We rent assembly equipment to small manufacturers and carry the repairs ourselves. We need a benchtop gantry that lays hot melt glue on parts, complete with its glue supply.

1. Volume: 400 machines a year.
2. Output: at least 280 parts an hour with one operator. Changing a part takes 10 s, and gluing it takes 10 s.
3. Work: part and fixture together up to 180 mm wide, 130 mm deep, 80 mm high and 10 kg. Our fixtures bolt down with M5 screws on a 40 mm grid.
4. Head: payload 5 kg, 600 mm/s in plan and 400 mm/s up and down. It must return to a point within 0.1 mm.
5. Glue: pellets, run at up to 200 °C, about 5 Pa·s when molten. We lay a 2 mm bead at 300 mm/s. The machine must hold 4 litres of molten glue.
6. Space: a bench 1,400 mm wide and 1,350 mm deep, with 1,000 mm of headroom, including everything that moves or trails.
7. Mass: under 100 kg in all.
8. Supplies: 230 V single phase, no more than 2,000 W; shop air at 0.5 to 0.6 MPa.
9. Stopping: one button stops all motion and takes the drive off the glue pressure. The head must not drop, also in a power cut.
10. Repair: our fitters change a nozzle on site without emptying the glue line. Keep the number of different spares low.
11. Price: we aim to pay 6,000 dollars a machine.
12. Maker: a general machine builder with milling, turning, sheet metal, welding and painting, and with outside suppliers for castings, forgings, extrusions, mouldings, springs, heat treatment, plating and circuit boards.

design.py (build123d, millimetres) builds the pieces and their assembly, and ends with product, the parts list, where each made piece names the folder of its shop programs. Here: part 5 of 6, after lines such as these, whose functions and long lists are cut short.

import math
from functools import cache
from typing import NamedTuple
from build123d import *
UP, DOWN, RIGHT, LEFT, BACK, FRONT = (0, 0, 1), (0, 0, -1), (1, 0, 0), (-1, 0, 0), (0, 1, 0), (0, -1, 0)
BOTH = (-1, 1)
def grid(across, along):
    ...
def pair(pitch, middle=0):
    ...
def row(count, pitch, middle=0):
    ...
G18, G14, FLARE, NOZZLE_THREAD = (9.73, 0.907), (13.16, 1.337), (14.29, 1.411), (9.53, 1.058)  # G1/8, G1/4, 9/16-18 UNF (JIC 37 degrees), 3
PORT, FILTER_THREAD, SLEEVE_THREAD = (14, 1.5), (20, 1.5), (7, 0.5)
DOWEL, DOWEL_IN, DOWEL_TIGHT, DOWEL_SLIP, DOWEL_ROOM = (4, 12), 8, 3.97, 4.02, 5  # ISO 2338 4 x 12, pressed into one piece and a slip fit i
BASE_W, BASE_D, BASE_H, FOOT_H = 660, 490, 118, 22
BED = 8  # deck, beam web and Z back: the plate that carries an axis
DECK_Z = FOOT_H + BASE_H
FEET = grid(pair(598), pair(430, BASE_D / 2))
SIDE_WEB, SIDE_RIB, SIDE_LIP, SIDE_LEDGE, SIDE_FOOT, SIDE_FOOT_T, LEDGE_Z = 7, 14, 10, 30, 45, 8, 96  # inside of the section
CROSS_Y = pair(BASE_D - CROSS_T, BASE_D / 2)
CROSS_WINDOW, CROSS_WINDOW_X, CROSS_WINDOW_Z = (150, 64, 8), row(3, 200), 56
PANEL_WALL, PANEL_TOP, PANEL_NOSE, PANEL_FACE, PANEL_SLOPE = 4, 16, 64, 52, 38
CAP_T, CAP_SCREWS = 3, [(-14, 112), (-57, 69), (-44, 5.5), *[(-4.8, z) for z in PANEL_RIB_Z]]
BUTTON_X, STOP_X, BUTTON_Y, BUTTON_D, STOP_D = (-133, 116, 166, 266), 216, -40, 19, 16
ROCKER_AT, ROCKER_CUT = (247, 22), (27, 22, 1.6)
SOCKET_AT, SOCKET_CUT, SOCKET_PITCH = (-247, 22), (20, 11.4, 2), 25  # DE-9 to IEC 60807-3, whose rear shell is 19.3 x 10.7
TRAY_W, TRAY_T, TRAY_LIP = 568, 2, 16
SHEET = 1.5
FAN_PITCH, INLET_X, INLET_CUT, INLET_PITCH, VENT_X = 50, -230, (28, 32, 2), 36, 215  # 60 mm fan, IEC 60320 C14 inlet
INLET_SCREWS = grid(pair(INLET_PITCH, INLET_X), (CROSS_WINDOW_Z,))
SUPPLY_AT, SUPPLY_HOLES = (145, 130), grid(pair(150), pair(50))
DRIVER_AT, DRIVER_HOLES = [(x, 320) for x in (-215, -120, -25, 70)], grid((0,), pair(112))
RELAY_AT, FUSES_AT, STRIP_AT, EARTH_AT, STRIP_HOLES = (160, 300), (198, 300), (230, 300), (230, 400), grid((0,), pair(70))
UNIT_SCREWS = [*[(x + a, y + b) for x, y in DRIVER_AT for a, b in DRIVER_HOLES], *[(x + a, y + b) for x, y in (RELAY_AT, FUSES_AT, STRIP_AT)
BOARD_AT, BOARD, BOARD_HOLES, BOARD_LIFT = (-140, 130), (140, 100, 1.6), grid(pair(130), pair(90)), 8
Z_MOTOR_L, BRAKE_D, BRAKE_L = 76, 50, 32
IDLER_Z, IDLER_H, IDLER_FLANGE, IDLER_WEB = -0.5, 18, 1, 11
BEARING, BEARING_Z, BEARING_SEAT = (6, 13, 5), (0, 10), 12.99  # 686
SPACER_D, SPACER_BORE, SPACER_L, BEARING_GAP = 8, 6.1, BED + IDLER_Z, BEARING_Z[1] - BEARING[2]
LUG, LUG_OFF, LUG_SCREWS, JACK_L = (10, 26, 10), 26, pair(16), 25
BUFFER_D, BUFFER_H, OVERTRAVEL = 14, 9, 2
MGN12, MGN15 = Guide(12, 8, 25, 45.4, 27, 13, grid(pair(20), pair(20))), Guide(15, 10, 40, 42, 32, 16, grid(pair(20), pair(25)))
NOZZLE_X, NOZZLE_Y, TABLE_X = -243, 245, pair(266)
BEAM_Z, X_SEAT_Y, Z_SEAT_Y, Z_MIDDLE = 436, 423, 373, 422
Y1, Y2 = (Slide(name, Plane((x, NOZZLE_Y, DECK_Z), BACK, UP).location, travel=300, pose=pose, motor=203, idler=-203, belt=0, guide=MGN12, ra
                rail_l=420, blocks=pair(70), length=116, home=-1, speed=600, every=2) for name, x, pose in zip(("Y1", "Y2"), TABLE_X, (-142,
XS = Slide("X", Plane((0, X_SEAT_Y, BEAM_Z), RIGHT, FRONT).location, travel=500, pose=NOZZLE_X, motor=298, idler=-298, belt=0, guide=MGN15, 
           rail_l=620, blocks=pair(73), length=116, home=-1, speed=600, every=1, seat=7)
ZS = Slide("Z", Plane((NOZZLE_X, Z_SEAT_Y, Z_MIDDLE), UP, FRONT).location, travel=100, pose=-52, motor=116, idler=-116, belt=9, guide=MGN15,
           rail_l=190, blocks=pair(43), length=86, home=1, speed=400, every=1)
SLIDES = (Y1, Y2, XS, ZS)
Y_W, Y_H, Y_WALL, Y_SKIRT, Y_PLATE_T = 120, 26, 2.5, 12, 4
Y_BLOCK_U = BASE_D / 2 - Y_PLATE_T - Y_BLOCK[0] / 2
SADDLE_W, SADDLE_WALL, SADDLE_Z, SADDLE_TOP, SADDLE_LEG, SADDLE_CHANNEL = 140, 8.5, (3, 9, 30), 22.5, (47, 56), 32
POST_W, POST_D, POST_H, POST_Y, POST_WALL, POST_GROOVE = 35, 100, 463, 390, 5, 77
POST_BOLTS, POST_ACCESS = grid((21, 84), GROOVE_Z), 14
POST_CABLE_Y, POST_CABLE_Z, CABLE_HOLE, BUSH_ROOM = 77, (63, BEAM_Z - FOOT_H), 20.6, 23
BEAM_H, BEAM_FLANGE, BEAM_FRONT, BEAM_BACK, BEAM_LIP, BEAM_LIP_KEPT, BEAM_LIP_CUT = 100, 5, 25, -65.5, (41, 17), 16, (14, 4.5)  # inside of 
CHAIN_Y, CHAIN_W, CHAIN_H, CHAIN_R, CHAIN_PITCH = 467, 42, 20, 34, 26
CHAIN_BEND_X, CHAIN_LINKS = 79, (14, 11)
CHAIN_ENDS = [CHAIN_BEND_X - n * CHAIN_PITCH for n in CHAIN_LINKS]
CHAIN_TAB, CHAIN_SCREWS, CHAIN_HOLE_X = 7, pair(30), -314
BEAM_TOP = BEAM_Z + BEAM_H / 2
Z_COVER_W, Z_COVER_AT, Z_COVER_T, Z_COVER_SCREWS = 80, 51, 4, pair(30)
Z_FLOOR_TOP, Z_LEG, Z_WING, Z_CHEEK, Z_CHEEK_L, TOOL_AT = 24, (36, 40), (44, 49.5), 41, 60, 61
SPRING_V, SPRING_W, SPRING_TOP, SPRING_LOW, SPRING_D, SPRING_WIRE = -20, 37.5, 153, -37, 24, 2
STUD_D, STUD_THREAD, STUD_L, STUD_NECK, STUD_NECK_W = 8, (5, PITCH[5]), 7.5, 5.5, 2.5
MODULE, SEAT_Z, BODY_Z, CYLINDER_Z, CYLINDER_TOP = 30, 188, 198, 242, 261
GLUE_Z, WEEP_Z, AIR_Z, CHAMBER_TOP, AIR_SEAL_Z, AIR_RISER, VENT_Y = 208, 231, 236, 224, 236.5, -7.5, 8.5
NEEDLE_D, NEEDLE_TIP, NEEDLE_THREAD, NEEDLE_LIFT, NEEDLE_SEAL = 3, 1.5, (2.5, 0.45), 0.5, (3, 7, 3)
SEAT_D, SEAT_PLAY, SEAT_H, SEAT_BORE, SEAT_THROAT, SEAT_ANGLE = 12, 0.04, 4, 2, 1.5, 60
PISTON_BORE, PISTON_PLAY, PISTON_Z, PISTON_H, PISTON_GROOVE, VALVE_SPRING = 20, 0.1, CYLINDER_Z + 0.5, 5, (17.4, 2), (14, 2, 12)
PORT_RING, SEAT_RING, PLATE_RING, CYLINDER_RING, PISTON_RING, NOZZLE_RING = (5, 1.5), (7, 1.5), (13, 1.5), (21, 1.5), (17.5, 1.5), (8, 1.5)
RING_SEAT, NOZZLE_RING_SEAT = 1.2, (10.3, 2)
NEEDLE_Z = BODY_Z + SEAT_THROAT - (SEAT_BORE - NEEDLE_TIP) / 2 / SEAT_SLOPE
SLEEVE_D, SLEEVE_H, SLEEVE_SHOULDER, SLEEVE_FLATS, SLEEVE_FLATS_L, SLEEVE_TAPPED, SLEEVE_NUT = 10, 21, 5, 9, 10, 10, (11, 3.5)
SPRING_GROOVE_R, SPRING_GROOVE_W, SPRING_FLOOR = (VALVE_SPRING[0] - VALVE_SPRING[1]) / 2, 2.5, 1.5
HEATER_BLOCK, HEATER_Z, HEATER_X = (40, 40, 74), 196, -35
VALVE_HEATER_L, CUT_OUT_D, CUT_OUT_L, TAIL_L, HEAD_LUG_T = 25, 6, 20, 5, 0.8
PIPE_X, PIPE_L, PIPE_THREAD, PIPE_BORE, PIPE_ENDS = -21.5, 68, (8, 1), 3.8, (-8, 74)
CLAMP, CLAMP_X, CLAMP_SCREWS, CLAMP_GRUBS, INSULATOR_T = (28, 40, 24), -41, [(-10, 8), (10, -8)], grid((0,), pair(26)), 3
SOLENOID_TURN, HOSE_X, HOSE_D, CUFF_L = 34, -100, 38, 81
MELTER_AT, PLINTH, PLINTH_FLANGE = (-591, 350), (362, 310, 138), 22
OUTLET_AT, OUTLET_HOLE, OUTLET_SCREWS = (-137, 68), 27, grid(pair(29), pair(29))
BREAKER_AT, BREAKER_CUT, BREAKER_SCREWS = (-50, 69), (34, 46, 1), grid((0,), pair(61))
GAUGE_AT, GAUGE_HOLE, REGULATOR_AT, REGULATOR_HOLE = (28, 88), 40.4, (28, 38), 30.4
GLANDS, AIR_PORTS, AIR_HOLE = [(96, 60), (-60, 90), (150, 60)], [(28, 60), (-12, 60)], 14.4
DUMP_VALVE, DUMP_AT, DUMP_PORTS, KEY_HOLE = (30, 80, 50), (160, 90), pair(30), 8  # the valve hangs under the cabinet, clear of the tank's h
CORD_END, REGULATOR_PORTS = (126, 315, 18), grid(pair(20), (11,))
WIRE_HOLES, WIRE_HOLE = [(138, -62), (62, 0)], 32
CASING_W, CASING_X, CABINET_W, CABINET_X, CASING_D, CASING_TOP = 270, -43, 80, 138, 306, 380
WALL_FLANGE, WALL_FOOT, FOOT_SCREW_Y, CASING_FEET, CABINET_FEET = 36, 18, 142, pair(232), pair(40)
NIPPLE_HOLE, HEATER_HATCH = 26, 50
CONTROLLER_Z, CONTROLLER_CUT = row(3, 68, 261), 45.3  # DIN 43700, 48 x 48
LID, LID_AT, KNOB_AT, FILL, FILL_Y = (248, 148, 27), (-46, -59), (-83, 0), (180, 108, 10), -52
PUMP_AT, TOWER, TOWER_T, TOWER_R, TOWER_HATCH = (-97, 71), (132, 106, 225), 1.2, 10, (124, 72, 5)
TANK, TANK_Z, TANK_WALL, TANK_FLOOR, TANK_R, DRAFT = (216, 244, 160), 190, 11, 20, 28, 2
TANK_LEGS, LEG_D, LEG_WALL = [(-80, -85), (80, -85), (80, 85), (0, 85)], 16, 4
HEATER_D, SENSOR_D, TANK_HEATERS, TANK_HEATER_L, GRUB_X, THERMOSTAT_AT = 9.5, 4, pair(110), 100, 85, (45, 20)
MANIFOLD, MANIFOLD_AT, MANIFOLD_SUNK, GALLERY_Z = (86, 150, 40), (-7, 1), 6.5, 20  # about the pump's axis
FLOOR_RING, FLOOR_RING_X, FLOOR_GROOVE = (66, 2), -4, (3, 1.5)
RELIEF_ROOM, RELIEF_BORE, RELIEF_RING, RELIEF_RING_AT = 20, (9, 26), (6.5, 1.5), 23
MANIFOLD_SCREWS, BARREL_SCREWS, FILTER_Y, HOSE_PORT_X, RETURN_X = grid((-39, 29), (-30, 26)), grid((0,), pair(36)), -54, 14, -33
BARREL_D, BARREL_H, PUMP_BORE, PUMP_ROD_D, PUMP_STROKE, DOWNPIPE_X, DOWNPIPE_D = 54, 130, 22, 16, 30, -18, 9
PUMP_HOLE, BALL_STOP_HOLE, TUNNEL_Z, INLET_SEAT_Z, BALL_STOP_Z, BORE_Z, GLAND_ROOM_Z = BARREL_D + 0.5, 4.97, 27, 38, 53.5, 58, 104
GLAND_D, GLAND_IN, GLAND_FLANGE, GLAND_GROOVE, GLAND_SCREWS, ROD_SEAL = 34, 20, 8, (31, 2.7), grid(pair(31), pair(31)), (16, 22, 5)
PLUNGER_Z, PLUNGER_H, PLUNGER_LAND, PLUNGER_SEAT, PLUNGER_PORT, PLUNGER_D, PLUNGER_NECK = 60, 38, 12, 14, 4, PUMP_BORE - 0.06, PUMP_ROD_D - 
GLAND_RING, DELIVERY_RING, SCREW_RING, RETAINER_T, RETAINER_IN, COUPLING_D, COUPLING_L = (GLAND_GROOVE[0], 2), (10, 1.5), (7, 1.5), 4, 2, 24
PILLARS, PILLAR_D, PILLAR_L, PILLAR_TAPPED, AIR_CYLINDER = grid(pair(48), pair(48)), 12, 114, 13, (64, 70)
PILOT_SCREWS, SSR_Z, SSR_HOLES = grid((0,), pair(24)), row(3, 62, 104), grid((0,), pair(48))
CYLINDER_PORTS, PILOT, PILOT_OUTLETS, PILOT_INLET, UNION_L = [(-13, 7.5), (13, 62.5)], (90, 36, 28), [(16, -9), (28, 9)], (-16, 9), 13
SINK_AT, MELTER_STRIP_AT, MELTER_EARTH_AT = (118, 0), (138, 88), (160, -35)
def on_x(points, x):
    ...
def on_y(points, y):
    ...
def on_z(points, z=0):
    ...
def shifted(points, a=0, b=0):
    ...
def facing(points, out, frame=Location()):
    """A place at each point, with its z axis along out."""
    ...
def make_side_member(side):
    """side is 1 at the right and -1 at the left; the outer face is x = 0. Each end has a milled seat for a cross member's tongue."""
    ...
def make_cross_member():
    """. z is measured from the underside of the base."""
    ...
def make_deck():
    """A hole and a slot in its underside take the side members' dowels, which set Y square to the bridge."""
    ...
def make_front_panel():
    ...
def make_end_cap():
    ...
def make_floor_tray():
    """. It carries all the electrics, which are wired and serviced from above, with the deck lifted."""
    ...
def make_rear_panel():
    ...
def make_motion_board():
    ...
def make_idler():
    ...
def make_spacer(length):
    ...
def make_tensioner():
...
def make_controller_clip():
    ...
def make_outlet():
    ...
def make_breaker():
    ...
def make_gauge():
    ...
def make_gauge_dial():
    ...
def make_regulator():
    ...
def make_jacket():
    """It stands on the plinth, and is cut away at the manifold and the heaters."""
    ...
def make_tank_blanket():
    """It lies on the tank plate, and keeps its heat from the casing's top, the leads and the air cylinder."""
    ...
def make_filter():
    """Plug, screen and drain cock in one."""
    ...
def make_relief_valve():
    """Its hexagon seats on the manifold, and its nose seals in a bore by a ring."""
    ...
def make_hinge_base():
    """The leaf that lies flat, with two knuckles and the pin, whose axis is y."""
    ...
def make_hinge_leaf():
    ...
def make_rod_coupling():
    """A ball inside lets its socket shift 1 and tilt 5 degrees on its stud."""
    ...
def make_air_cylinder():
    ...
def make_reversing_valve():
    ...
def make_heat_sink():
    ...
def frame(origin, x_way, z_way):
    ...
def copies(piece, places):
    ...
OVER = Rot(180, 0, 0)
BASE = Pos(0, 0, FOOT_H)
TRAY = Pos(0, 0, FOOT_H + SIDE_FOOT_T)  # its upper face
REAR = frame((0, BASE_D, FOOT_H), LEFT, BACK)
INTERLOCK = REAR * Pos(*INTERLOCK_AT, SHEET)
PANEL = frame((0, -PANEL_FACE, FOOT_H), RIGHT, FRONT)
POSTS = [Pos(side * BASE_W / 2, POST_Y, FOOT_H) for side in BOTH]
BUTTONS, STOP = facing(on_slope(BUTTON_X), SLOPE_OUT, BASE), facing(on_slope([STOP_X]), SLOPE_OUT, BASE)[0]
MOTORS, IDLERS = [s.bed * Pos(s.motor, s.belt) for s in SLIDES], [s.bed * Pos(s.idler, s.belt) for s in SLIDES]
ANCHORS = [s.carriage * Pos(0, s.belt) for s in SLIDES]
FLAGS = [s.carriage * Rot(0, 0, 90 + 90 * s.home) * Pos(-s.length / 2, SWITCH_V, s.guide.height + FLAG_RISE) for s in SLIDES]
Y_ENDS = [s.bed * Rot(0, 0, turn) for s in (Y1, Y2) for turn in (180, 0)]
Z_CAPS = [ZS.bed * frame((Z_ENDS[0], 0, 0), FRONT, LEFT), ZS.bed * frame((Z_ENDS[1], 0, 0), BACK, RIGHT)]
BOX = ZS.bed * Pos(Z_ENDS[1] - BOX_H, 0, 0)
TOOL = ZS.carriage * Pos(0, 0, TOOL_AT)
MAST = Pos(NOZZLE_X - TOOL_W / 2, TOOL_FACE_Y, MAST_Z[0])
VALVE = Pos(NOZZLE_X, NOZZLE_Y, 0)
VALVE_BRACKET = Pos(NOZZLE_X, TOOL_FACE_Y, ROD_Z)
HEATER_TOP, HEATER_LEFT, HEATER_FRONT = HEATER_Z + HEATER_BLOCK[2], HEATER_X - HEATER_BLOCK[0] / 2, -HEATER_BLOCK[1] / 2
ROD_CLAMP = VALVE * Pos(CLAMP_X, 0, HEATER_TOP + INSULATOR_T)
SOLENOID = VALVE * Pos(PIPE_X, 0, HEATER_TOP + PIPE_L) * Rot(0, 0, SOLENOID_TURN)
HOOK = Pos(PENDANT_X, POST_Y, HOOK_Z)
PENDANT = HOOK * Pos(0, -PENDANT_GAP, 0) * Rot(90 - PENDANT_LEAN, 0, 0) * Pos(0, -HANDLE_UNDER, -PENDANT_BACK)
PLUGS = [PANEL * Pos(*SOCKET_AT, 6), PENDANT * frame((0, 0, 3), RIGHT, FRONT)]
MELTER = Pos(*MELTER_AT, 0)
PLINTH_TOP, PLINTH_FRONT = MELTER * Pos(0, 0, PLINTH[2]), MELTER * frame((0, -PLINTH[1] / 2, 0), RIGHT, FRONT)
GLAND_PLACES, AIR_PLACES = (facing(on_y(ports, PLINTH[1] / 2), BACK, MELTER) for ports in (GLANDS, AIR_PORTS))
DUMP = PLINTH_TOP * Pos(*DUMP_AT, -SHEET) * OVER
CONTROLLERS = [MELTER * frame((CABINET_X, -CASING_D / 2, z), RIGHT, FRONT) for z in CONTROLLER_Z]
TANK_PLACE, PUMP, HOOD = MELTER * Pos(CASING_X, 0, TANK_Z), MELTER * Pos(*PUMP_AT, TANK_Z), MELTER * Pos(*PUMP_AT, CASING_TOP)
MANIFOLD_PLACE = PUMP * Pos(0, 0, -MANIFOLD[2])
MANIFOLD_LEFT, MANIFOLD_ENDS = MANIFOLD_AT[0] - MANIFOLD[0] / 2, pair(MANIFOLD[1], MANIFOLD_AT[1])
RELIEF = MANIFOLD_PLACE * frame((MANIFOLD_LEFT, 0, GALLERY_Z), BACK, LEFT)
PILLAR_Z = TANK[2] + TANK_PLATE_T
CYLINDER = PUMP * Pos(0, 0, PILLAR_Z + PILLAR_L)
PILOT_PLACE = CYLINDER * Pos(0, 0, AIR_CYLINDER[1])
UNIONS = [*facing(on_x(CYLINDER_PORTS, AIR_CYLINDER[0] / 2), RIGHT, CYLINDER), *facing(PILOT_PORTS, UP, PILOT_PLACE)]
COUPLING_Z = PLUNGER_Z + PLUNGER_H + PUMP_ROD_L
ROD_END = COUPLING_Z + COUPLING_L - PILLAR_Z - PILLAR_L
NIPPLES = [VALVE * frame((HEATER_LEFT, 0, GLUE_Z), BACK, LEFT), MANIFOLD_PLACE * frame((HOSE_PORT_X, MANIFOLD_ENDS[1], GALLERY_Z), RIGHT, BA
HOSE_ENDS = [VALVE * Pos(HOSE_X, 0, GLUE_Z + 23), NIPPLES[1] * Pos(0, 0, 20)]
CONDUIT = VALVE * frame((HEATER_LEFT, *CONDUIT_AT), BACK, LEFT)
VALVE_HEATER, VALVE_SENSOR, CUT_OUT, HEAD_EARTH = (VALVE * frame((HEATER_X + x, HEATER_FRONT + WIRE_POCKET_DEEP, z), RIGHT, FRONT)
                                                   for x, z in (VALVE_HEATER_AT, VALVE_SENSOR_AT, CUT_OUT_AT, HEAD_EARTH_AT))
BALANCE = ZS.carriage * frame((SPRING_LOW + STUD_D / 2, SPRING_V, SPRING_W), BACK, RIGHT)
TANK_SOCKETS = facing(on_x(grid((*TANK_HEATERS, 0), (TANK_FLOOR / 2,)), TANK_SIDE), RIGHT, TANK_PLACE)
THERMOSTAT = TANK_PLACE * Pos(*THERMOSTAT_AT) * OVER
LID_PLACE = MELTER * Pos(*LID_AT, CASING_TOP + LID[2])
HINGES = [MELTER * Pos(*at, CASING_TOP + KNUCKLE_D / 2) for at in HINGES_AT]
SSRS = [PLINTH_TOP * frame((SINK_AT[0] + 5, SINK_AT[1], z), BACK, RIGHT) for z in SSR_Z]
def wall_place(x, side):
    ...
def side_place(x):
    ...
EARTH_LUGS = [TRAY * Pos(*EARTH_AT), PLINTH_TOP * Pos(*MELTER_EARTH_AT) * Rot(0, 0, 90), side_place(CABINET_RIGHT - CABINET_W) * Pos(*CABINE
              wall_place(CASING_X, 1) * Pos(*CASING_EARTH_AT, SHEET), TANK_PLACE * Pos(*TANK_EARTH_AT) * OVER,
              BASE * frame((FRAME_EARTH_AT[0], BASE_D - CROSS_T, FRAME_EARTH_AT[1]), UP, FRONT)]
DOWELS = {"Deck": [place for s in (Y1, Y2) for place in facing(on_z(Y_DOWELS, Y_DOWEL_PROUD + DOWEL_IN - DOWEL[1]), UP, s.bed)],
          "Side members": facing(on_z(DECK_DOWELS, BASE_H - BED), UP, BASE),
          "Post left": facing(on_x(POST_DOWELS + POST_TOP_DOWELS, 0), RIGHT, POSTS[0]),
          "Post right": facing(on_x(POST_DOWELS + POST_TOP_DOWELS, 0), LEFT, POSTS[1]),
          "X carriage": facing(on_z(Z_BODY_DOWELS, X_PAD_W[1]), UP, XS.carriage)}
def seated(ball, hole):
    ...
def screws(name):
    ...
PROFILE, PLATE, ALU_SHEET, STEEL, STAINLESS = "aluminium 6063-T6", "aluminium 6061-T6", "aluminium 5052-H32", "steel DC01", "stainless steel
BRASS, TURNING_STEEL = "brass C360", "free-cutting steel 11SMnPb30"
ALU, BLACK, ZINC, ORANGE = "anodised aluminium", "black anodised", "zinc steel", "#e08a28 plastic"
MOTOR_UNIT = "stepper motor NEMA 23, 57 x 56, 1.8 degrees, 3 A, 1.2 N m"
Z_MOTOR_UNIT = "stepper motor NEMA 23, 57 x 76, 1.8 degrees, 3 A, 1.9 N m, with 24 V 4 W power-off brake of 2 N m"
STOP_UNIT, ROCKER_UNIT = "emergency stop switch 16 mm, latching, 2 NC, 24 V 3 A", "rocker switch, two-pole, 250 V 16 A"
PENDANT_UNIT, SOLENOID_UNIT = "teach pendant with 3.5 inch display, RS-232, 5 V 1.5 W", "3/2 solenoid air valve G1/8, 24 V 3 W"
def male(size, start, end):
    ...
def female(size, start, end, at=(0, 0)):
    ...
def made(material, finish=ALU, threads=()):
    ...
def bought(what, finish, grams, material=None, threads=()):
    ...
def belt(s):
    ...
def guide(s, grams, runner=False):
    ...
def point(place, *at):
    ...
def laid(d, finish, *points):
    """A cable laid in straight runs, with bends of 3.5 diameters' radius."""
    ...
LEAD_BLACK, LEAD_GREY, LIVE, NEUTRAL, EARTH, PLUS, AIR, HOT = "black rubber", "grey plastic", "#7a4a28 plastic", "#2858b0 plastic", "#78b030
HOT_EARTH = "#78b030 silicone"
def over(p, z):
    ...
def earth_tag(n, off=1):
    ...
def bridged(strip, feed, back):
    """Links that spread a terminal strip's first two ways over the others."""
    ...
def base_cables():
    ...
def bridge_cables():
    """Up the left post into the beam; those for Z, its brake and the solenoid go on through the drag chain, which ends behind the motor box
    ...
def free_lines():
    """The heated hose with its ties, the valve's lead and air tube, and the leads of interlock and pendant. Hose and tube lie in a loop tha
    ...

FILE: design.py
def melter_cables():
    """. Points are measured from the middle of the plinth."""
    def run(d, finish, *points):
        return laid(d, finish, *[point(MELTER, *p) for p in points])

    top, back, (hx, hy), (tx, ty) = PLINTH[2], PLINTH[1] / 2, *WIRE_HOLES
    strip = [(MELTER_STRIP_AT[0], MELTER_STRIP_AT[1] + y, top + 11) for y in row(6, 9.8)]
    (cx, cz), (gx, gz), (ix, iz), (bx, bz), tank_x, tank_z = *GLANDS, BREAKER_AT, CASING_X + TANK_SIDE, TANK_Z + TANK_FLOOR / 2
    relay_x, controller_y, cut_out, valve_z = SINK_AT[0] + 28, 80 - CASING_D / 2, (CASING_X + THERMOSTAT_AT[0], THERMOSTAT_AT[1], TANK_Z - 13), TANK_Z + PILLAR_Z + PILLAR_L + AIR_CYLINDER[1] + 14
    listed = [*bridged([point(MELTER, *p) for p in strip], LIVE, NEUTRAL), run(8, LEAD_BLACK, CORD_END, (CORD_END[0], back + 125, CORD_END[2]), (cx, back + 60, cz), (cx, 90, cz)),
              run(2.5, EARTH, (cx, 90, cz), (cx, 50, cz), (hx + 5, hy, 100), (hx + 5, hy, 165), (MELTER_EARTH_AT[0], MELTER_EARTH_AT[1] + 10, 165), (MELTER_EARTH_AT[0], MELTER_EARTH_AT[1] + 10, top + 1))]
    for k, (finish, dx) in enumerate(zip((LIVE, NEUTRAL), pair(10))):
        listed += [run(2.5, finish, (cx, 90, cz), (cx, 50, cz), (bx + dx, -70, bz - 20), (bx + dx, 42 + SHEET - back, bz - 20)),
                   run(2.5, finish, (bx + dx, 42 + SHEET - back, bz + 20), (bx + dx, hy, bz + 20), (hx, hy + dx, 110), (hx, hy + dx, 176), (162, -32, 176), (162, 48, 176), over(strip[k], 176), strip[k])]
    for k, (z, relay_z) in enumerate(zip(CONTROLLER_Z, SSR_Z)):
        listed += [run(5, LEAD_BLACK, strip[k + 2], over(strip[k + 2], z - 10), (166, 50, z - 10), (166, -30, z - 10), (152, -55, z - 10), (152, controller_y, z - 10)),
                   run(4, LEAD_GREY, (150, controller_y, z + 10), (150, -55, z + 10), (162, -10, top + relay_z - 12), (relay_x, -10, top + relay_z - 12)),
                   run(2.5, LIVE, strip[k + 2], over(strip[k + 2], top + relay_z + 12), (164, 55, top + relay_z + 12), (164, 12, top + relay_z + 12), (relay_x, 12, top + relay_z + 12))]
    down = [(hx, hy + 8, 162), (hx, hy + 8, 118)]
    under_tank = [*down, (tx, ty, 118), (tx, ty, 160)]
    listed += [run(2.5, HOT, (relay_x, -10, top + SSR_Z[0] + 12), (160, -10, top + SSR_Z[0] + 12), *under_tank, over(cut_out, 160), cut_out),
               run(2, HOT, (130, controller_y, CONTROLLER_Z[0]), (130, hy + 10, CONTROLLER_Z[0]), *under_tank, (tank_x + 14, 0, tank_z), (tank_x, 0, tank_z))]
    for y in TANK_HEATERS:
        listed += [run(2.5, HOT, cut_out, over(cut_out, 162), (tank_x + 16, y - 2, 162), (tank_x + 16, y - 2, tank_z), (tank_x, y - 2, tank_z)),
                   run(2.5, HOT, strip[5], over(strip[5], 168), (160, 40, 168), (160, -40, 168), *under_tank, (tank_x + 18, y + 2, tank_z), (tank_x, y + 2, tank_z))]
    for z, relay_z in zip(CONTROLLER_Z[1:], SSR_Z[1:]):  # heaters and sensors of hose and valve
        listed += [run(3, LIVE, (relay_x, -10, top + relay_z + 12), (162, -10, top + relay_z + 12), (150, -50, 200), *down, (gx, 60, gz), (gx, 100, gz)),
                   run(2, HOT, (130, controller_y, z), (130, hy + 12, z), *down, (gx, 60, gz), (gx, 100, gz))]
    hose_x, (air_in, air_out) = PUMP_AT[0] + HOSE_PORT_X, on_y(shifted(REGULATOR_PORTS, *REGULATOR_AT), 64 + SHEET - back)
    tee = (air_out[0], -60, air_out[2])
    (px, py), dump_z = PUMP_AT, top - SHEET - DUMP_VALVE[2]
    dump_in, dump_out = on_z(shifted(grid((0,), DUMP_PORTS), *DUMP_AT), dump_z)
    dump_x, pipe_z = DUMP_AT[0] - DUMP_VALVE[0] / 2, valve_z + PILOT[2] / 2 + UNION_L + 13

    def to_pump(x, y, z):
        """Up behind the tank, over its blanket, and through the hatch under the hood."""
        return [(tx, ty, 156), (-5, 60, 156), (-5, 144, 156), (-5, 144, 240), (px + x, 144, 330), (px + x, 144, 375.2), (px + x, py + y, 375.2), (px + x, py + y, z)]

    stud = [earth_tag(1), earth_tag(1, 27)]
    through, to_hose = [point(MELTER, *p) for p in under_tank], [*down, (gx, 60, gz), (gx, 100, gz)]
    listed += [laid(2.5, EARTH, *stud, earth_tag(2, 20), earth_tag(2)), laid(2.5, HOT_EARTH, *stud, *through, earth_tag(4, 25), earth_tag(4)),
               laid(2.5, HOT_EARTH, *stud, *through, *[point(MELTER, 84, y, 160) for y in (20, 110)], earth_tag(3, 18), earth_tag(3)),
               laid(2.5, EARTH, *stud, *[point(MELTER, *p) for p in to_hose]), run(3, NEUTRAL, strip[5], over(strip[5], 171), (160, 40, 171), (160, -40, 171), *to_hose)]
    for k, (outlet, (y, z), side) in enumerate(zip(PILOT_OUTLETS, CYLINDER_PORTS, BOTH)):  # a tube to each end of the cylinder, and each reed switch to its coil; the hatch passes over them all
        coil_z, reed_z, high = AIR_CYLINDER[1] + PILOT[2] / 2, (AIR_CYLINDER[1] + side * PUMP_STROKE) / 2, pipe_z - point(CYLINDER)[2]
        tube = [(*outlet, high), (58, y, high), (58, y, z)]
        lead = [(side * (AIR_CYLINDER[0] / 2 + 4), 0, reed_z), (side * 58, 0, reed_z), (side * 58, 0, coil_z), (side * PILOT[0] / 2, 0, coil_z)]
        listed += [laid(4, "copper", point(UNIONS[k + 2], 0, 0, UNION_L), *[point(CYLINDER, *p) for p in tube], point(UNIONS[k], 0, 0, UNION_L)), laid(4, HOT, *[point(CYLINDER, *p) for p in lead])]
    inlet = (px + PILOT_INLET[0], py + PILOT_INLET[1], pipe_z - 13)
    return listed + [run(7, LEAD_BLACK, (gx, 100, gz), (gx, back + 125, gz), (hose_x, back + 125, GALLERY_HEIGHT - 12), (hose_x, back + 93, GALLERY_HEIGHT - 12)),
                     run(5, LEAD_BLACK, (gx, 100, gz), (gx, 40, gz), (OUTLET_AT[0], -90, OUTLET_AT[1]), (OUTLET_AT[0], 16 - back, OUTLET_AT[1])),
                     run(4, HOT, (124, controller_y, CONTROLLER_Z[0]), (124, hy + 12, CONTROLLER_Z[0]), *under_tank[:-1], *to_pump(-38, 20, 440), (px - 38, py + 32, valve_z), (px - 38, py + PILOT[1] / 2, valve_z)),
                     run(5, LEAD_GREY, (ix, back + 25, iz), (ix, dump_out[1], iz), (dump_x - 35, dump_out[1], iz), (dump_x - 35, dump_out[1], 110), (dump_x, dump_out[1], 110)),
                     run(4, LEAD_GREY, (dump_x, dump_in[1], 110), (dump_x - 35, dump_in[1], 110), *down[::-1], (hx, hy + 8, CONTROLLER_Z[0]), (hx, controller_y, CONTROLLER_Z[0])),
                     run(8, AIR, (AIR_PORTS[0][0], back - 20, AIR_PORTS[0][1]), (AIR_PORTS[0][0], 60, AIR_PORTS[0][1]), (air_in[0], -40, air_in[2]), air_in),
                     run(6, AIR, (AIR_PORTS[1][0], back - 20, AIR_PORTS[1][1]), (AIR_PORTS[1][0], 95, AIR_PORTS[1][1]), (AIR_PORTS[0][0], 95, AIR_PORTS[0][1])),
                     run(4, AIR, tee, (GAUGE_AT[0], tee[1], GAUGE_AT[1]), (GAUGE_AT[0], 34 - back, GAUGE_AT[1])),
                     run(8, AIR, air_out, (air_out[0], -20, air_out[2]), (air_out[0], 10, 42), over(dump_in, 42), dump_in),
                     run(4, "copper", dump_out, over(dump_out, 70), (tx, 60, 70), (tx, ty, 70), *to_pump(-56, 14, pipe_z), over(inlet, pipe_z), inlet)]


def cables():
    return [*free_lines(), *base_cables(), *bridge_cables(), *melter_cables()]


if __name__ == "__main__":
    assembly = Compound(children=[
        Pos(-BASE_W / 2, 0, FOOT_H) * make_side_member(-1),  # Side member left-1
        Pos(BASE_W / 2, 0, FOOT_H) * make_side_member(1),  # Side member right-1
        *copies(make_cross_member(), [Pos(0, y, FOOT_H) for y in CROSS_Y]),  # Cross member
        *copies(make_foot(), [Pos(x, y, FOOT_H) for x, y in FEET]),  # Foot
        Pos(0, BASE_D / 2, DECK_Z) * make_deck(),  # Deck-1
        *copies(make_round((DOWEL[0], 0, DOWEL[1])), [place * Pos(0, 0, -DOWEL_IN) for places in DOWELS.values() for place in places]),  # Dowel
        BASE * make_front_panel(),  # Front panel-1
        *copies(make_end_cap(), [frame((x, 0, FOOT_H), BACK, RIGHT) for x in (-BASE_W / 2 - CAP_T, BASE_W / 2)]),  # End cap
        *copies(make_button(), BUTTONS),  # Push button
        *copies(make_round((22, -3, 0, 6), bore=BUTTON_D), [place * Pos(0, 0, -PANEL_WALL) for place in BUTTONS]),  # Button nut
        STOP * make_round((14.5, -28, -12), (STOP_D, -12, 0), (21, 0, 11)),  # Stop switch-1
        STOP * make_mushroom(),  # Stop mushroom-1
        STOP * Pos(0, 0, -PANEL_WALL) * make_round((19, -3, 0, 6), bore=STOP_D),  # Stop nut-1
        PANEL * Pos(*ROCKER_AT) * make_rocker_case(),  # Power switch-1
        PANEL * Pos(*ROCKER_AT) * make_rocker(),  # Power rocker-1
        PANEL * Pos(*SOCKET_AT) * make_socket(),  # Pendant socket-1
        *copies(make_jack_post(), [PANEL * Pos(SOCKET_AT[0] + x, SOCKET_AT[1], 1) for x in pair(SOCKET_PITCH)]),  # Jack post
        *copies(make_plug(), PLUGS),  # Pendant plug
        TRAY * Pos(0, 0, -TRAY_T) * make_floor_tray(),  # Floor tray-1
        REAR * make_rear_panel(),  # Rear panel-1
        REAR * Pos(0, CROSS_WINDOW_Z) * make_fan(),  # Fan-1
        REAR * Pos(INLET_X, CROSS_WINDOW_Z, SHEET) * make_inlet(),  # Mains inlet-1
        INTERLOCK * make_interlock_socket(),  # Interlock socket-1
        INTERLOCK * make_round((12, 5, 13), (15, 13, 23, 12), (13, 23, 40), (8, 40, 50)),  # Interlock plug-1
        *copies(make_round((5.5, 0, 2.4, 6), (5, 2.4, 4), bore=3), facing(on_z(INLET_SCREWS), DOWN, REAR)),  # Lock nut M3
        *copies(make_clinch_nut(4), [*facing(on_z([*UNIT_SCREWS, EARTH_AT], -TRAY_T), DOWN, TRAY), *facing([(CHAIN_ENDS[1] - CHAIN_TAB, CHAIN_Y + y, CHAIN_UPPER_Z - TRAY_T) for y in CHAIN_SCREWS], DOWN)]),  # Clinch nut M4
        *copies(make_clinch_nut(3), facing(on_z(shifted(BOARD_HOLES, *BOARD_AT), -TRAY_T), DOWN, TRAY)),  # Clinch nut M3
        TRAY * Pos(*SUPPLY_AT) * make_supply(),  # Power supply-1
        *copies(make_driver(), [TRAY * Pos(*at) for at in DRIVER_AT]),  # Stepper driver
        TRAY * Pos(*RELAY_AT) * make_box_unit((36, 80, 56), STRIP_HOLES, flange=11),  # Stop relay-1
        TRAY * Pos(*FUSES_AT) * make_box_unit((26, 80, 24), STRIP_HOLES, flange=11),  # Fuse block-1
        *copies(make_terminal_strip(), [TRAY * Pos(*STRIP_AT), PLINTH_TOP * Pos(*MELTER_STRIP_AT)]),  # Terminal strip
        *copies(make_earth_lug(), EARTH_LUGS),  # Earth lug
        *copies(make_standoff(), [TRAY * Pos(*at) for at in shifted(BOARD_HOLES, *BOARD_AT)]),  # Board standoff
        TRAY * Pos(*BOARD_AT, BOARD_LIFT) * make_motion_board(),  # Motion board-1
        *copies(make_motor(), [place * Pos(0, 0, -BED) for place in MOTORS[:3]]),  # Motor
        *copies(make_rotor(), [place * Pos(0, 0, -BED) for place in MOTORS[:3]]),  # Rotor
        MOTORS[3] * Pos(0, 0, -BED) * Rot(0, 0, 180) * make_motor(Z_MOTOR_L, brake=True),  # Z motor-1
        MOTORS[3] * Pos(0, 0, -BED) * make_rotor(Z_MOTOR_L),  # Z rotor-1
        *copies(make_pulley(), MOTORS),  # Pulley
        *copies(make_idler(), [place * Pos(0, 0, IDLER_Z) for place in IDLERS]),  # Idler
        *copies(make_round((8.2, 0, BEARING[2]), bore=BEARING[0]), [place * Pos(0, 0, IDLER_Z + z) for place in IDLERS for z in BEARING_Z]),  # Bearing inner ring
        *copies(make_round((BEARING[1], 0, BEARING[2]), bore=8.4), [place * Pos(0, 0, IDLER_Z + z) for place in IDLERS for z in BEARING_Z]),  # Bearing outer ring
        *copies(make_spacer(BEARING_GAP), [place * Pos(0, 0, IDLER_Z + BEARING[2]) for place in IDLERS]),  # Bearing spacer
        *copies(make_spacer(SPACER_L), [place * Pos(0, 0, -BED) for place in IDLERS]),  # Idler spacer
        *copies(make_shoulder_screw(), [place * Pos(0, 0, IDLER_Z + BEARING_Z[1] + BEARING[2]) for place in IDLERS]),  # Shoulder screw
        *copies(make_tensioner(), [place * Pos(0, 0, -BED) for place in IDLERS]),  # Tensioner
        *copies(make_jack_lug(), [place * Pos(LUG_OFF, 0, -BED) for place in IDLERS]),  # Jack lug
        *copies(make_belt(Y1), [Y1.bed, Y2.bed]),  # Y belt
        XS.bed * make_belt(XS),  # X belt-1
        ZS.bed * Pos(0, ZS.belt) * make_belt(ZS),  # Z belt-1
        *copies(make_belt_anchor(), ANCHORS),  # Belt anchor
        *copies(make_clamp_plate(), ANCHORS),  # Belt clamp plate

        *copies(make_rail(Y1), [s.bed * Pos(0, v) for s in (Y1, Y2) for v in s.rails]),  # Y rail
        *copies(make_rail_block(MGN12), [s.carriage * Pos(u, v) for s in (Y1, Y2) for v in s.rails for u in s.blocks]),  # Y block
        *copies(make_rail(XS), [XS.bed * Pos(0, v) for v in XS.rails]),  # X rail
        *copies(make_rail_block(MGN15), [XS.carriage * Pos(u, v) for v in XS.rails for u in XS.blocks]),  # X block
        ZS.bed * Pos(0, ZS.rails[0]) * make_rail(ZS),  # Z rail-1
        *copies(make_rail_block(MGN15), [ZS.carriage * Pos(u, ZS.rails[0]) for u in ZS.blocks]),  # Z block
        *copies(make_home_switch(), [s.bed * Pos(*s.switch) for s in SLIDES]),  # Home switch
        *copies(make_home_flag(), FLAGS),  # Home flag
        *copies(make_round((BUFFER_D, 0, BUFFER_H), bore=5.3), [s.bed * Pos(*at) for s in SLIDES for at in s.buffers]),  # Buffer
        *copies(make_saddle(), [Y1.carriage, Y2.carriage]),  # Saddle
        *copies(make_table(), [s.carriage * Pos(0, 0, SADDLE_Z[2]) for s in (Y1, Y2)]),  # Table
        *copies(make_y_cover(), [Y1.bed, Y2.bed]),  # Y cover
        *copies(make_y_end_block(), [end * Pos(Y_BLOCK_U, 0) for end in Y_ENDS]),  # Y end block
        *copies(make_y_end_plate(), [end * frame((BASE_D / 2 - Y_PLATE_T, 0, 0), BACK, RIGHT) for end in Y_ENDS]),  # Y end plate
        POSTS[0] * make_post(-1),  # Post left-1
        POSTS[1] * make_post(1),  # Post right-1
        *copies(make_hole_plug(POST_ACCESS, POST_WALL), [p for side, post in zip(BOTH, POSTS) for p in facing(on_x(POST_BOLTS, side * POST_W), (side, 0, 0), post)]),  # Post plug
        POSTS[0] * frame((SIDE_WEB, POST_CABLE_Y, POST_CABLE_Z[0]), UP, RIGHT) * make_hole_plug(CABLE_HOLE, SIDE_WEB, bush=True),  # Base bush-1
        *copies(make_hole_plug(CABLE_HOLE, POST_WALL, bush=True), [POSTS[0] * frame((0, POST_CABLE_Y, POST_CABLE_Z[1]), UP, RIGHT), Pos(CHAIN_HOLE_X, CHAIN_Y, BEAM_TOP)]),  # Bridge bush
        *copies(make_post_cap(), [post * Pos(side * POST_W / 2, 0, POST_H) for side, post in zip(BOTH, POSTS)]),  # Post cap
        XS.bed * make_beam(),  # Beam-1
        XS.bed * Pos(0, 0, BEAM_BACK - SHEET) * make_beam_back(),  # Beam back-1
        XS.bed * Pos(0, 0, X_SEAT_Y - POST_Y) * make_x_cover(),  # X cover-1
        XS.carriage * make_x_carriage(),  # X carriage-1
        Pos(CHAIN_BEND_X, CHAIN_Y, BEAM_TOP + CHAIN_H / 2 + CHAIN_R) * make_drag_chain(),  # Drag chain-1
        Pos(NOZZLE_X, BOX_REAR_Y, CHAIN_UPPER_Z) * make_chain_bracket(),  # Chain bracket-1
        HOOK * make_pendant_hook(),  # Pendant hook-1
        PENDANT * make_pendant_front(),  # Pendant front-1
        PENDANT * make_pendant_back(),  # Pendant back-1
        PENDANT * Pos(0, 159, PENDANT_FACE - 3) * make_box_unit((70, 54, 1)),  # Pendant display-1
        PENDANT * Pos(0, 0, PENDANT_FACE - 1) * make_keypad(),  # Pendant keypad-1
        ZS.bed * make_z_body(),  # Z body-1
        Z_CAPS[0] * make_z_cap(False),  # Z bottom cap-1
        Z_CAPS[1] * make_z_cap(True),  # Z top cap-1
        ZS.bed * Pos(0, 0, Z_COVER_AT) * make_z_cover(),  # Z cover-1
        BOX * make_motor_box(),  # Motor box-1
        BOX * frame((0, 0, 0), FRONT, LEFT) * make_box_floor(),  # Box floor-1
        ZS.carriage * make_z_carriage(),  # Z carriage-1
        ZS.bed * Pos(SPRING_TOP, SPRING_V) * make_spring_post(SPRING_W),  # Spring post long-1
        ZS.carriage * Pos(SPRING_LOW, SPRING_V, Z_FLOOR_TOP) * make_spring_post(SPRING_W - Z_FLOOR_TOP),  # Spring post short-1
        BALANCE * make_coil(SPRING_D, SPRING_WIRE, BALANCE_L),  # Balance spring-1
        TOOL * make_tool_plate(),  # Tool plate-1
        MAST * make_mast(),  # Mast-1
        VALVE_BRACKET * make_valve_bracket(),  # Valve bracket-1
        VALVE_BRACKET * frame((CLAMP_X, 0, 0), RIGHT, FRONT) * make_valve_rod(),  # Valve rod-1
        ROD_CLAMP * make_rod_clamp(),  # Rod clamp-1
        VALVE * Pos(CLAMP_X, 0, HEATER_TOP) * make_insulator(),  # Insulator-1
        VALVE * Pos(HEATER_X, 0, HEATER_Z) * make_heater_block(),  # Heater block-1
        VALVE * frame((HEATER_X, HEATER_FRONT, HEATER_Z), RIGHT, FRONT) * make_heater_cover(),  # Heater cover-1
        VALVE_HEATER * make_round((HEATER_D, -VALVE_HEATER_L, 0), (4, 0, TAIL_L)),  # Valve heater-1
        VALVE_SENSOR * make_round((SENSOR_D, -VALVE_HEATER_L, 0), (2.5, 0, TAIL_L)),  # Valve sensor-1
        CUT_OUT * make_round((CUT_OUT_D, -CUT_OUT_L, 0), (3, 0, TAIL_L)),  # Valve thermostat-1
        HEAD_EARTH * make_head_earth_lug(),  # Head earth lug-1
        CONDUIT * make_round((G18[0], -5.5, 0), (14, 0, 5, 6), (12, 5, 16), bore=6.5),  # Conduit gland-1
        VALVE * Pos(0, 0, BODY_Z) * make_valve_body(),  # Valve body-1
        VALVE * Pos(0, 0, CYLINDER_Z) * make_valve_cylinder(),  # Valve cylinder-1
        VALVE * Pos(0, 0, BODY_Z) * make_valve_seat(),  # Valve seat-1
        VALVE * Pos(0, 0, SEAT_Z) * make_seat_plate(),  # Seat plate-1
        VALVE * Pos(0, 0, SEAT_Z) * make_nozzle(),  # Nozzle-1
        VALVE * Pos(0, 0, NEEDLE_Z) * make_needle(),  # Needle-1
        VALVE * Pos(0, 0, PISTON_Z) * make_valve_piston(),  # Valve piston-1
        VALVE * Pos(0, 0, PISTON_Z + PISTON_H / 2) * make_o_ring(*PISTON_RING),  # Piston ring-1
        VALVE * Pos(0, 0, CYLINDER_Z - RING_SEAT / 2) * make_o_ring(*CYLINDER_RING),  # Cylinder ring-1
        VALVE * Pos(0, 0, SEAT_Z + NOZZLE_RING_SEAT[1] / 2) * make_o_ring(*NOZZLE_RING),  # Nozzle ring-1
        *copies(make_lip_seal(*NEEDLE_SEAL), [VALVE * Pos(0, 0, CHAMBER_TOP), VALVE * Pos(0, 0, AIR_SEAL_Z) * OVER]),  # Needle seal
        *copies(make_o_ring(*PORT_RING), facing([(RING_SEAT / 2 - MODULE / 2, 0, z) for z in (GLUE_Z, AIR_Z)], LEFT, VALVE)),  # Port ring
        VALVE * Pos(0, 0, BODY_Z + SEAT_H + RING_SEAT / 2) * make_o_ring(*SEAT_RING),  # Seat ring-1
        VALVE * Pos(0, 0, BODY_Z + RING_SEAT / 2) * make_o_ring(*PLATE_RING),  # Plate ring-1
        VALVE * Pos(0, 0, PISTON_Z + SPRING_FLOOR) * make_coil(*VALVE_SPRING),  # Valve spring-1
        VALVE * Pos(0, 0, CYLINDER_TOP) * make_adjuster_sleeve(),  # Adjuster sleeve-1
        VALVE * Pos(0, 0, CYLINDER_TOP) * make_round((SLEEVE_NUT[0], 0, SLEEVE_NUT[1], 6), bore=SLEEVE_THREAD[0]),  # Sleeve nut-1
        VALVE * Pos(0, 0, PISTON_Z + PISTON_H + NEEDLE_LIFT) * make_knurled(15, 52, 58, (4, 0, 45), (8, 45, 52)),  # Lift screw-1
        VALVE * Pos(0, 0, CYLINDER_TOP + SLEEVE_H) * make_knurled(13, 0, 4, bore=4),  # Lift nut-1
        *copies(make_round((7, 0, 3.2, 6), bore=4), [lug * Pos(0, 0, 1) for lug in EARTH_LUGS[1:4]]),  # Nut M4
        VALVE * Pos(PIPE_X, 0, HEATER_TOP) * make_air_pipe(),  # Air pipe-1
        SOLENOID * make_solenoid(),  # Solenoid valve-1
        SOLENOID * make_solenoid_coil(),  # Solenoid coil-1
        SOLENOID * Pos(25, 0, 1) * make_box_unit((6, 22, 33)),  # Solenoid end-1
        SOLENOID * frame((-74, 0, 19), BACK, LEFT) * make_round((20, 0, 8, 10)),  # Coil nut-1
        SOLENOID * make_coil_plug(),  # Coil plug-1
        SOLENOID * Pos(-33, 0) * make_round((7, -4, 0)),  # Override button-1
        SOLENOID * Pos(8, 0, 35) * make_round((G18[0], -6, 0), (12, 0, 10, 6), (11, 10, 15), bore=6),  # Air fitting-1
        SOLENOID * Pos(-9, 0, 35) * make_round((G18[0], -6, 0), (12, 0, 4, 6), (9, 4, 14), (6, 14, 18)),  # Silencer-1
        *copies(make_round((PORT[0], -8.5, 0), (19, 0, 8, 6), (FLARE[0], 8, 20), bore=7), NIPPLES),  # Hose nipple
        VALVE * Pos(HOSE_X, 0, GLUE_Z) * make_elbow(),  # Hose elbow-1
        *copies(make_hose_nut(), HOSE_ENDS),  # Hose nut
        *copies(make_hose_cuff(), HOSE_ENDS),  # Hose cuff
        MELTER * make_plinth(),  # Plinth-1
        MELTER * make_plinth_tray(),  # Plinth tray-1
        *copies(make_hole_plug(WIRE_HOLE, SHEET, bush=True), [PLINTH_TOP * Pos(*at) for at in WIRE_HOLES]),  # Plinth bush
        PLINTH_FRONT * Pos(*OUTLET_AT) * make_outlet(),  # Hose outlet-1
        PLINTH_FRONT * Pos(*BREAKER_AT, -SHEET) * make_breaker(),  # Breaker-1
        PLINTH_FRONT * Pos(*GAUGE_AT) * make_gauge(),  # Gauge-1
        PLINTH_FRONT * Pos(*GAUGE_AT) * make_gauge_dial(),  # Gauge dial-1
        PLINTH_FRONT * Pos(*GAUGE_AT, -SHEET) * make_round((46, -5, 0, 12), bore=40),  # Gauge nut-1
        PLINTH_FRONT * Pos(*REGULATOR_AT, -SHEET) * make_regulator(),  # Regulator-1
        *copies(make_round((G14[0], -8, 0), (15, 0, 16, 6), bore=8), facing(on_z(shifted(REGULATOR_PORTS, *REGULATOR_AT), -48 - SHEET), DOWN, PLINTH_FRONT)),  # Regulator fitting
        PLINTH_FRONT * Pos(*REGULATOR_AT) * make_round((37, 0, 7, 16), bore=30),  # Regulator nut-1
        *copies(make_round((16, -8, 0), (19, 0, 3.5, 6), (15.2, 3.5, 25), (21, 5.5, 20), bore=8), GLAND_PLACES),  # Cable gland
        *copies(make_round((20, -5, 0, 6), bore=16), [place * Pos(0, 0, -SHEET) for place in [*GLAND_PLACES, INTERLOCK]]),  # Gland nut
        MELTER * frame(CORD_END, RIGHT, BACK) * make_mains_plug(),  # Mains plug-1
        *copies(make_round((14, -20, 0), (17, 0, 12, 6), bore=8), AIR_PLACES),  # Air union
        *copies(make_round((17, -4, 0, 6), bore=14), [place * Pos(0, 0, -SHEET) for place in AIR_PLACES]),  # Air union nut
        DUMP * make_box_unit(DUMP_VALVE, STRIP_HOLES, flange=11),  # Dump valve-1
        PLINTH_TOP * make_manifold_guard(),  # Manifold guard-1
        TANK_PLACE * make_tank(),  # Tank-1
        *copies(make_tank_leg(), [PLINTH_TOP * Pos(*at) for at in shifted(TANK_LEGS, CASING_X)]),  # Tank leg
        TANK_PLACE * make_jacket(),  # Tank jacket-1
        *copies(make_round((HEATER_D, -TANK_HEATER_L, 0)), TANK_SOCKETS[:2]),  # Tank heater
        TANK_SOCKETS[2] * make_round((SENSOR_D, -30, 0)),  # Tank sensor-1
        THERMOSTAT * make_round((4, -5.5, 0), (16, 0, 4, 6), (15, 4, 13)),  # Thermostat-1
        TANK_PLACE * Pos(0, 0, TANK[2]) * make_tank_plate(),  # Tank plate-1
        TANK_PLACE * Pos(0, 0, PILLAR_Z) * make_tank_blanket(),  # Tank blanket-1
        *copies(make_filler_neck(), [TANK_PLACE * Pos(0, FILL_Y, PILLAR_Z) * Rot(0, 0, turn) for turn in (0, 180)]),  # Filler neck
        MANIFOLD_PLACE * make_manifold(),  # Manifold-1
        PUMP * Pos(FLOOR_RING_X, 0, -FLOOR_GROOVE[1] / 2) * make_o_ring(*FLOOR_RING),  # Floor ring-1
        PUMP * Pos(DOWNPIPE_X, 0, -RING_SEAT / 2) * make_o_ring(*DELIVERY_RING),  # Delivery ring-1
        *copies(make_o_ring(*SCREW_RING), [PUMP * Pos(*at, -RING_SEAT / 2) for at in BARREL_SCREWS]),  # Screw ring
        MANIFOLD_PLACE * frame((DOWNPIPE_X, MANIFOLD_ENDS[0], GALLERY_Z), RIGHT, FRONT) * make_round((G18[0], -8, 0), (14, 0, 3), (10, 3, 9, 6)),  # Gallery plug-1
        MANIFOLD_PLACE * frame((MANIFOLD_LEFT, FILTER_Y, GALLERY_Z), BACK, LEFT) * make_filter(),  # Filter-1
        RELIEF * make_relief_valve(),  # Relief valve-1
        RELIEF * Pos(0, 0, -RELIEF_RING_AT) * make_o_ring(*RELIEF_RING),  # Relief ring-1
        PUMP * make_pump_barrel(),  # Pump barrel-1
        PUMP * Pos(0, 0, INLET_SEAT_Z + seated(12, 8)) * make_ball(12),  # Foot ball-1
        PUMP * frame((0, -25, BALL_STOP_Z), RIGHT, BACK) * make_round((5, 0, 50)),  # Ball stop-1
        PUMP * Pos(0, 0, PLUNGER_Z) * make_plunger(),  # Plunger-1
        PUMP * Pos(0, 0, PLUNGER_Z + PLUNGER_SEAT + seated(6, PLUNGER_PORT)) * make_ball(6),  # Plunger ball-1
        PUMP * Pos(0, 0, PLUNGER_Z + PLUNGER_H) * make_pump_rod(),  # Pump rod-1
        PUMP * Pos(0, 0, COUPLING_Z) * make_rod_coupling(),  # Rod coupling-1
        PUMP * Pos(0, 0, BARREL_H) * make_pump_gland(),  # Pump gland-1
        PUMP * Pos(0, 0, BARREL_H - GLAND_IN / 2) * make_o_ring(*GLAND_RING),  # Gland ring-1
        PUMP * Pos(0, 0, BARREL_H + GLAND_FLANGE - RETAINER_IN) * make_lip_seal(*ROD_SEAL),  # Rod seal-1
        PUMP * Pos(0, 0, BARREL_H + GLAND_FLANGE) * make_seal_retainer(),  # Seal retainer-1
        *copies(make_pillar(), [PUMP * Pos(*at, PILLAR_Z) for at in PILLARS]),  # Pillar
        CYLINDER * make_air_cylinder(),  # Air cylinder-1
        CYLINDER * make_round((10, ROD_END - 12, ROD_END), (PUMP_ROD_D, ROD_END, 14), (49.9, 14, 26)),  # Air piston-1
        PILOT_PLACE * make_reversing_valve(),  # Reversing valve-1
        *copies(make_round((G18[0], -6, 0), (12, 0, 5, 6), (10, 5, UNION_L, 6), bore=4), UNIONS),  # Tube union
        wall_place(CASING_X, -1) * make_wall(CASING_W, CASING_FEET),  # Casing front-1
        wall_place(CASING_X, 1) * make_wall(CASING_W, CASING_FEET, hose=True),  # Casing rear-1
        side_place(CASING_LEFT - SHEET) * make_side_panel(window=True),  # Casing side-1
        MELTER * Pos(0, 0, CASING_TOP) * OVER * make_top(True),  # Casing top-1
        wall_place(CABINET_X, -1) * make_wall(CABINET_W, CABINET_FEET, controllers=True),  # Cabinet front-1
        wall_place(CABINET_X, 1) * make_wall(CABINET_W, CABINET_FEET),  # Cabinet rear-1
        side_place(CABINET_RIGHT - CABINET_W - SHEET) * make_side_panel(outer=False),  # Partition-1
        *copies(make_hole_plug(HEATER_HATCH, SHEET), [side_place(CABINET_RIGHT - CABINET_W) * Pos(*at) for at in HEATER_HATCHES]),  # Hatch plug
        side_place(CABINET_RIGHT) * make_side_panel(louvres=True),  # Cabinet side-1
        MELTER * Pos(0, 0, CASING_TOP) * OVER * make_top(False),  # Cabinet top-1
        *copies(make_controller(), CONTROLLERS),  # Temperature controller
        *copies(make_controller_clip(), [place * Pos(0, 0, -SHEET) for place in CONTROLLERS]),  # Controller clip
        PLINTH_TOP * Pos(*SINK_AT) * make_heat_sink(),  # Heat sink-1
        *copies(make_box_unit((44, 58, 23), SSR_HOLES, flange=10), SSRS),  # Solid-state relay
        HOOD * make_pump_hood(),  # Pump hood-1
        *copies(make_pump_hood_end(), [HOOD * frame((0, side * TOWER[1] / 2, 0), (side, 0, 0), (0, -side, 0)) for side in BOTH]),  # Pump hood end
        LID_PLACE * OVER * make_lid(),  # Lid-1
        *copies(make_hinge_base(), HINGES),  # Hinge base
        *copies(make_hinge_leaf(), HINGES),  # Hinge leaf
        LID_PLACE * Pos(*KNOB_AT) * make_star_knob(),  # Lid knob-1
        LID_PLACE * Pos(*KNOB_AT, -SHEET) * OVER * make_round((13, 0, 6.8, 6), bore=8),  # Nut M8-1
        *screws("Button screw M3x6"),  # Button screw M3x6

        *screws("Button screw M3x8"),  # Button screw M3x8
        *screws("Button screw M3x10"),  # Button screw M3x10
        *screws("Button screw M4x6"),  # Button screw M4x6
        *screws("Button screw M4x8"),  # Button screw M4x8
        *screws("Button screw M4x10"),  # Button screw M4x10
        *screws("Button screw M4x12"),  # Button screw M4x12
        *screws("Button screw M4x45"),  # Button screw M4x45
        *screws("Cap screw M3x8"),  # Cap screw M3x8
        *screws("Cap screw M3x10"),  # Cap screw M3x10
        *screws("Cap screw M3x12"),  # Cap screw M3x12
        *screws("Cap screw M3x16"),  # Cap screw M3x16
        *screws("Cap screw M3x25"),  # Cap screw M3x25
        *screws("Cap screw M3x35"),  # Cap screw M3x35
        *screws("Cap screw M4x12"),  # Cap screw M4x12
        *screws("Cap screw M4x20"),  # Cap screw M4x20
        *screws("Cap screw M4x25"),  # Cap screw M4x25
        *screws("Cap screw M4x35"),  # Cap screw M4x35
        *screws("Cap screw M5x8"),  # Cap screw M5x8
        *screws("Cap screw M5x12"),  # Cap screw M5x12
        *screws("Cap screw M5x16"),  # Cap screw M5x16
        *screws("Cap screw M5x20"),  # Cap screw M5x20
        *screws("Cap screw M5x30"),  # Cap screw M5x30
        *screws("Cap screw M5x40"),  # Cap screw M5x40
        *screws("Cap screw M6x16"),  # Cap screw M6x16
        *screws("Cap screw M6x45"),  # Cap screw M6x45
        *screws("Cap screw M6x65"),  # Cap screw M6x65
        *screws("Cap screw M6x80"),  # Cap screw M6x80
        *screws("Cap screw M8x16"),  # Cap screw M8x16
        *screws("Countersunk screw M3x10"),  # Countersunk screw M3x10
        *screws("Countersunk screw M3x12"),  # Countersunk screw M3x12
        *screws("Countersunk screw M3x16"),  # Countersunk screw M3x16
        *screws("Countersunk screw M4x12"),  # Countersunk screw M4x12
        *screws("Countersunk screw M5x16"),  # Countersunk screw M5x16
        *screws("Set screw M3x4"),  # Set screw M3x4
        *screws("Set screw M3x8"),  # Set screw M3x8
        *screws("Set screw M4x5"),  # Set screw M4x5
        *screws("Set screw M5x12"),  # Set screw M5x12
        *screws("Tapping screw 2.9x6.5"),  # Tapping screw 2.9x6.5
        *screws("Tapping screw 2.9x9.5"),  # Tapping screw 2.9x9.5
        *screws("Tapping screw 3.9x9.5"),  # Tapping screw 3.9x9.5
    ])

    pieces = {
        "Side member left": made(PROFILE),
        "Side member right": made(PROFILE),
        "Cross member": made(PLATE),
        "Foot": bought("rubber foot 42 x 22 with steel washer", "black rubber", 30, "rubber"),
        "Deck": made(PLATE),
        "Dowel": {"bought": "ISO2338 4x12"},
        "Front panel": made(PROFILE),
        "End cap": made(ALU_SHEET, BLACK),
        "Push button": bought("stainless push button 19 mm, 1 NO, 24 V 2 A", "chrome", 18, threads=[male((BUTTON_D, 1), 0, -13)]),
        "Button nut": bought("panel nut M19x1", ZINC, 4, threads=[female((BUTTON_D, 1), 0, -3)]),
        "Stop switch": bought(STOP_UNIT, "#e8b818 plastic", 14, threads=[male((STOP_D, 1), 0, -12)]),
        "Stop mushroom": bought(STOP_UNIT, "#b81828 plastic", 6),
        "Stop nut": bought("panel nut M16x1", ZINC, 3, threads=[female((STOP_D, 1), 0, -3)]),
        "Power switch": bought(ROCKER_UNIT, "black plastic", 12),
        "Power rocker": bought(ROCKER_UNIT, "#a01418 plastic", 2),
        "Pendant socket": bought("DE-9 panel socket", ZINC, 7),
        "Jack post": bought("D-sub jack screw M3", ZINC, 1, threads=[male(3, 0, -5), female(3, 5, 1)]),
        "Pendant plug": bought("moulded DE-9 plug of the pendant's lead", ORANGE, 22),
        "Floor tray": made(STEEL, ZINC),
        "Rear panel": made(STEEL, ZINC),
        "Fan": bought("fan 60 x 15, 24 V 2 W", "black plastic", 45, "PBT-GF30"),
        "Mains inlet": bought("IEC C14 mains inlet 250 V 10 A with fuse T4A", "black plastic", 20),
        "Interlock socket": bought("M12 panel socket, 4 poles, 60 V 4 A, rear thread M16x1.5", "nickel", 16, threads=[male((16, 1.5), 0, -10), female((12, 1), 13, 4)]),
        "Interlock plug": bought("moulded M12 plug of the interlock lead, 4 poles", "black plastic", 18, threads=[male((12, 1), 13, 5)]),
        "Lock nut M3": {"bought": "ISO10511 M3"},
        "Clinch nut M4": {"bought": "CLINCH M4"},
        "Clinch nut M3": {"bought": "CLINCH M3"},
        "Power supply": bought("enclosed power supply 230 V to 24 V 14.6 A", ALU, 760, threads=[female(4, 0, 6, at) for at in SUPPLY_HOLES]),
        "Stepper driver": bought("microstep driver DM542, 20 to 50 V 4.2 A", "black paint", 280),
        "Stop relay": bought("power relay, coil 24 V, 2 NO 25 A", "dark grey plastic", 110),
        "Fuse block": bought("covered fuse block, 32 V, with three blade fuses of 1 A", "black plastic", 45),
        "Terminal strip": bought("covered terminal strip, 6 ways, 250 V 25 A", "black plastic", 50),
        "Earth lug": bought("toothed earth ring terminal M4", "brass", 1, "brass C260"),
        "Board standoff": bought("hexagon spacer M3 x 8, male and female", "brass", 2, threads=[male(3, 0, -4), female(3, BOARD_LIFT, 2)]),
        "Motion board": made("FR4", "green plastic"),
        "Motor": bought(MOTOR_UNIT, "black paint", 520),
        "Rotor": bought(MOTOR_UNIT, "steel", 190),
        "Z motor": bought(Z_MOTOR_UNIT, "black paint", 1200),
        "Z rotor": bought(Z_MOTOR_UNIT, "steel", 300),
        "Pulley": bought("timing pulley HTD 3M, 20 teeth, for 15 mm, bore 8", ALU, 11, PLATE, [dict(female(3, 0, 0), **{"from": [8, 0, -3.2], "to": [4, 0, -3.2]})]),
        "Idler": made(PLATE),
        "Bearing inner ring": {"bought": "BEARING 686"},
        "Bearing outer ring": {"bought": "BEARING 686"},
        "Bearing spacer": made(BRASS, "brass"),
        "Idler spacer": made(BRASS, "brass"),
        "Shoulder screw": bought("low-head shoulder screw 6 x 25, M5", "steel", 8, threads=[male(5, -25, -33.5)]),
        "Tensioner": made(PLATE),
        "Jack lug": made(PLATE),
        "Y belt": belt(Y1),
        "X belt": belt(XS),
        "Z belt": belt(ZS),
        "Belt anchor": made(PLATE),
        "Belt clamp plate": bought("toothed clamp plate HTD 3M, 30 x 15", ALU, 4, PLATE),
        "Y rail": guide(Y1, 273),
        "Y block": guide(Y1, 54, True),
        "X rail": guide(XS, 657),
        "X block": guide(XS, 59, True),
        "Z rail": guide(ZS, 201),
        "Z block": guide(ZS, 59, True),
        "Home switch": bought("slotted optical sensor, 5 mm gap, 24 V NPN", "black plastic", 5),
        "Home flag": made(STAINLESS, "stainless steel"),
        "Buffer": bought("stop bush 14 x 9, polyurethane on a steel sleeve for M5", "black rubber", 3),
        "Saddle": made(PROFILE),
        "Table": made(PLATE),
        "Y cover": made(PROFILE),
        "Y end block": made(PLATE),
        "Y end plate": made(ALU_SHEET, BLACK),
        "Post left": made(PROFILE),
        "Post right": made(PROFILE),
        "Post plug": bought("snap-in hole plug 14", "black plastic", 1, "LDPE"),
        "Base bush": bought("snap-in cable bush 20.6 for a 7 mm wall", "black plastic", 2, "PA6"),
        "Bridge bush": bought("snap-in cable bush 20.6 for a 5 mm wall", "black plastic", 1, "PA6"),
        "Post cap": made(ALU_SHEET),
        "Beam": made(PROFILE),
        "Beam back": made(ALU_SHEET),
        "X cover": made(PROFILE),
        "X carriage": made(PROFILE),
        "Drag chain": bought("drag chain 15 x 32, R34, 29 links with end brackets", "#26262a plastic", 300, "PA6"),
        "Chain bracket": made(STEEL, ZINC),
        "Pendant hook": made(STAINLESS, "stainless steel"),
        "Pendant front": bought(PENDANT_UNIT, "#303034 plastic", 220),
        "Pendant back": bought(PENDANT_UNIT, ORANGE, 110),
        "Pendant display": bought(PENDANT_UNIT, "#101214 plastic", 40),
        "Pendant keypad": bought(PENDANT_UNIT, "#d0dae4 plastic", 20),
        "Z body": made(PROFILE),
        "Z bottom cap": made(PLATE, BLACK),
        "Z top cap": made(PLATE, BLACK),
        "Z cover": made(PROFILE),
        "Motor box": made(PROFILE),
        "Box floor": made(ALU_SHEET),
        "Z carriage": made(PROFILE),
        "Spring post long": made(TURNING_STEEL, "blackened steel", [male(STUD_THREAD, 0, -STUD_L)]),
        "Spring post short": made(TURNING_STEEL, "blackened steel", [male(STUD_THREAD, 0, -STUD_L)]),
        "Balance spring": made("spring steel", "steel"),
        "Tool plate": made(PLATE),
        "Mast": made(PLATE),
        "Valve bracket": made(PLATE),
        "Valve rod": made(STAINLESS, "stainless steel"),
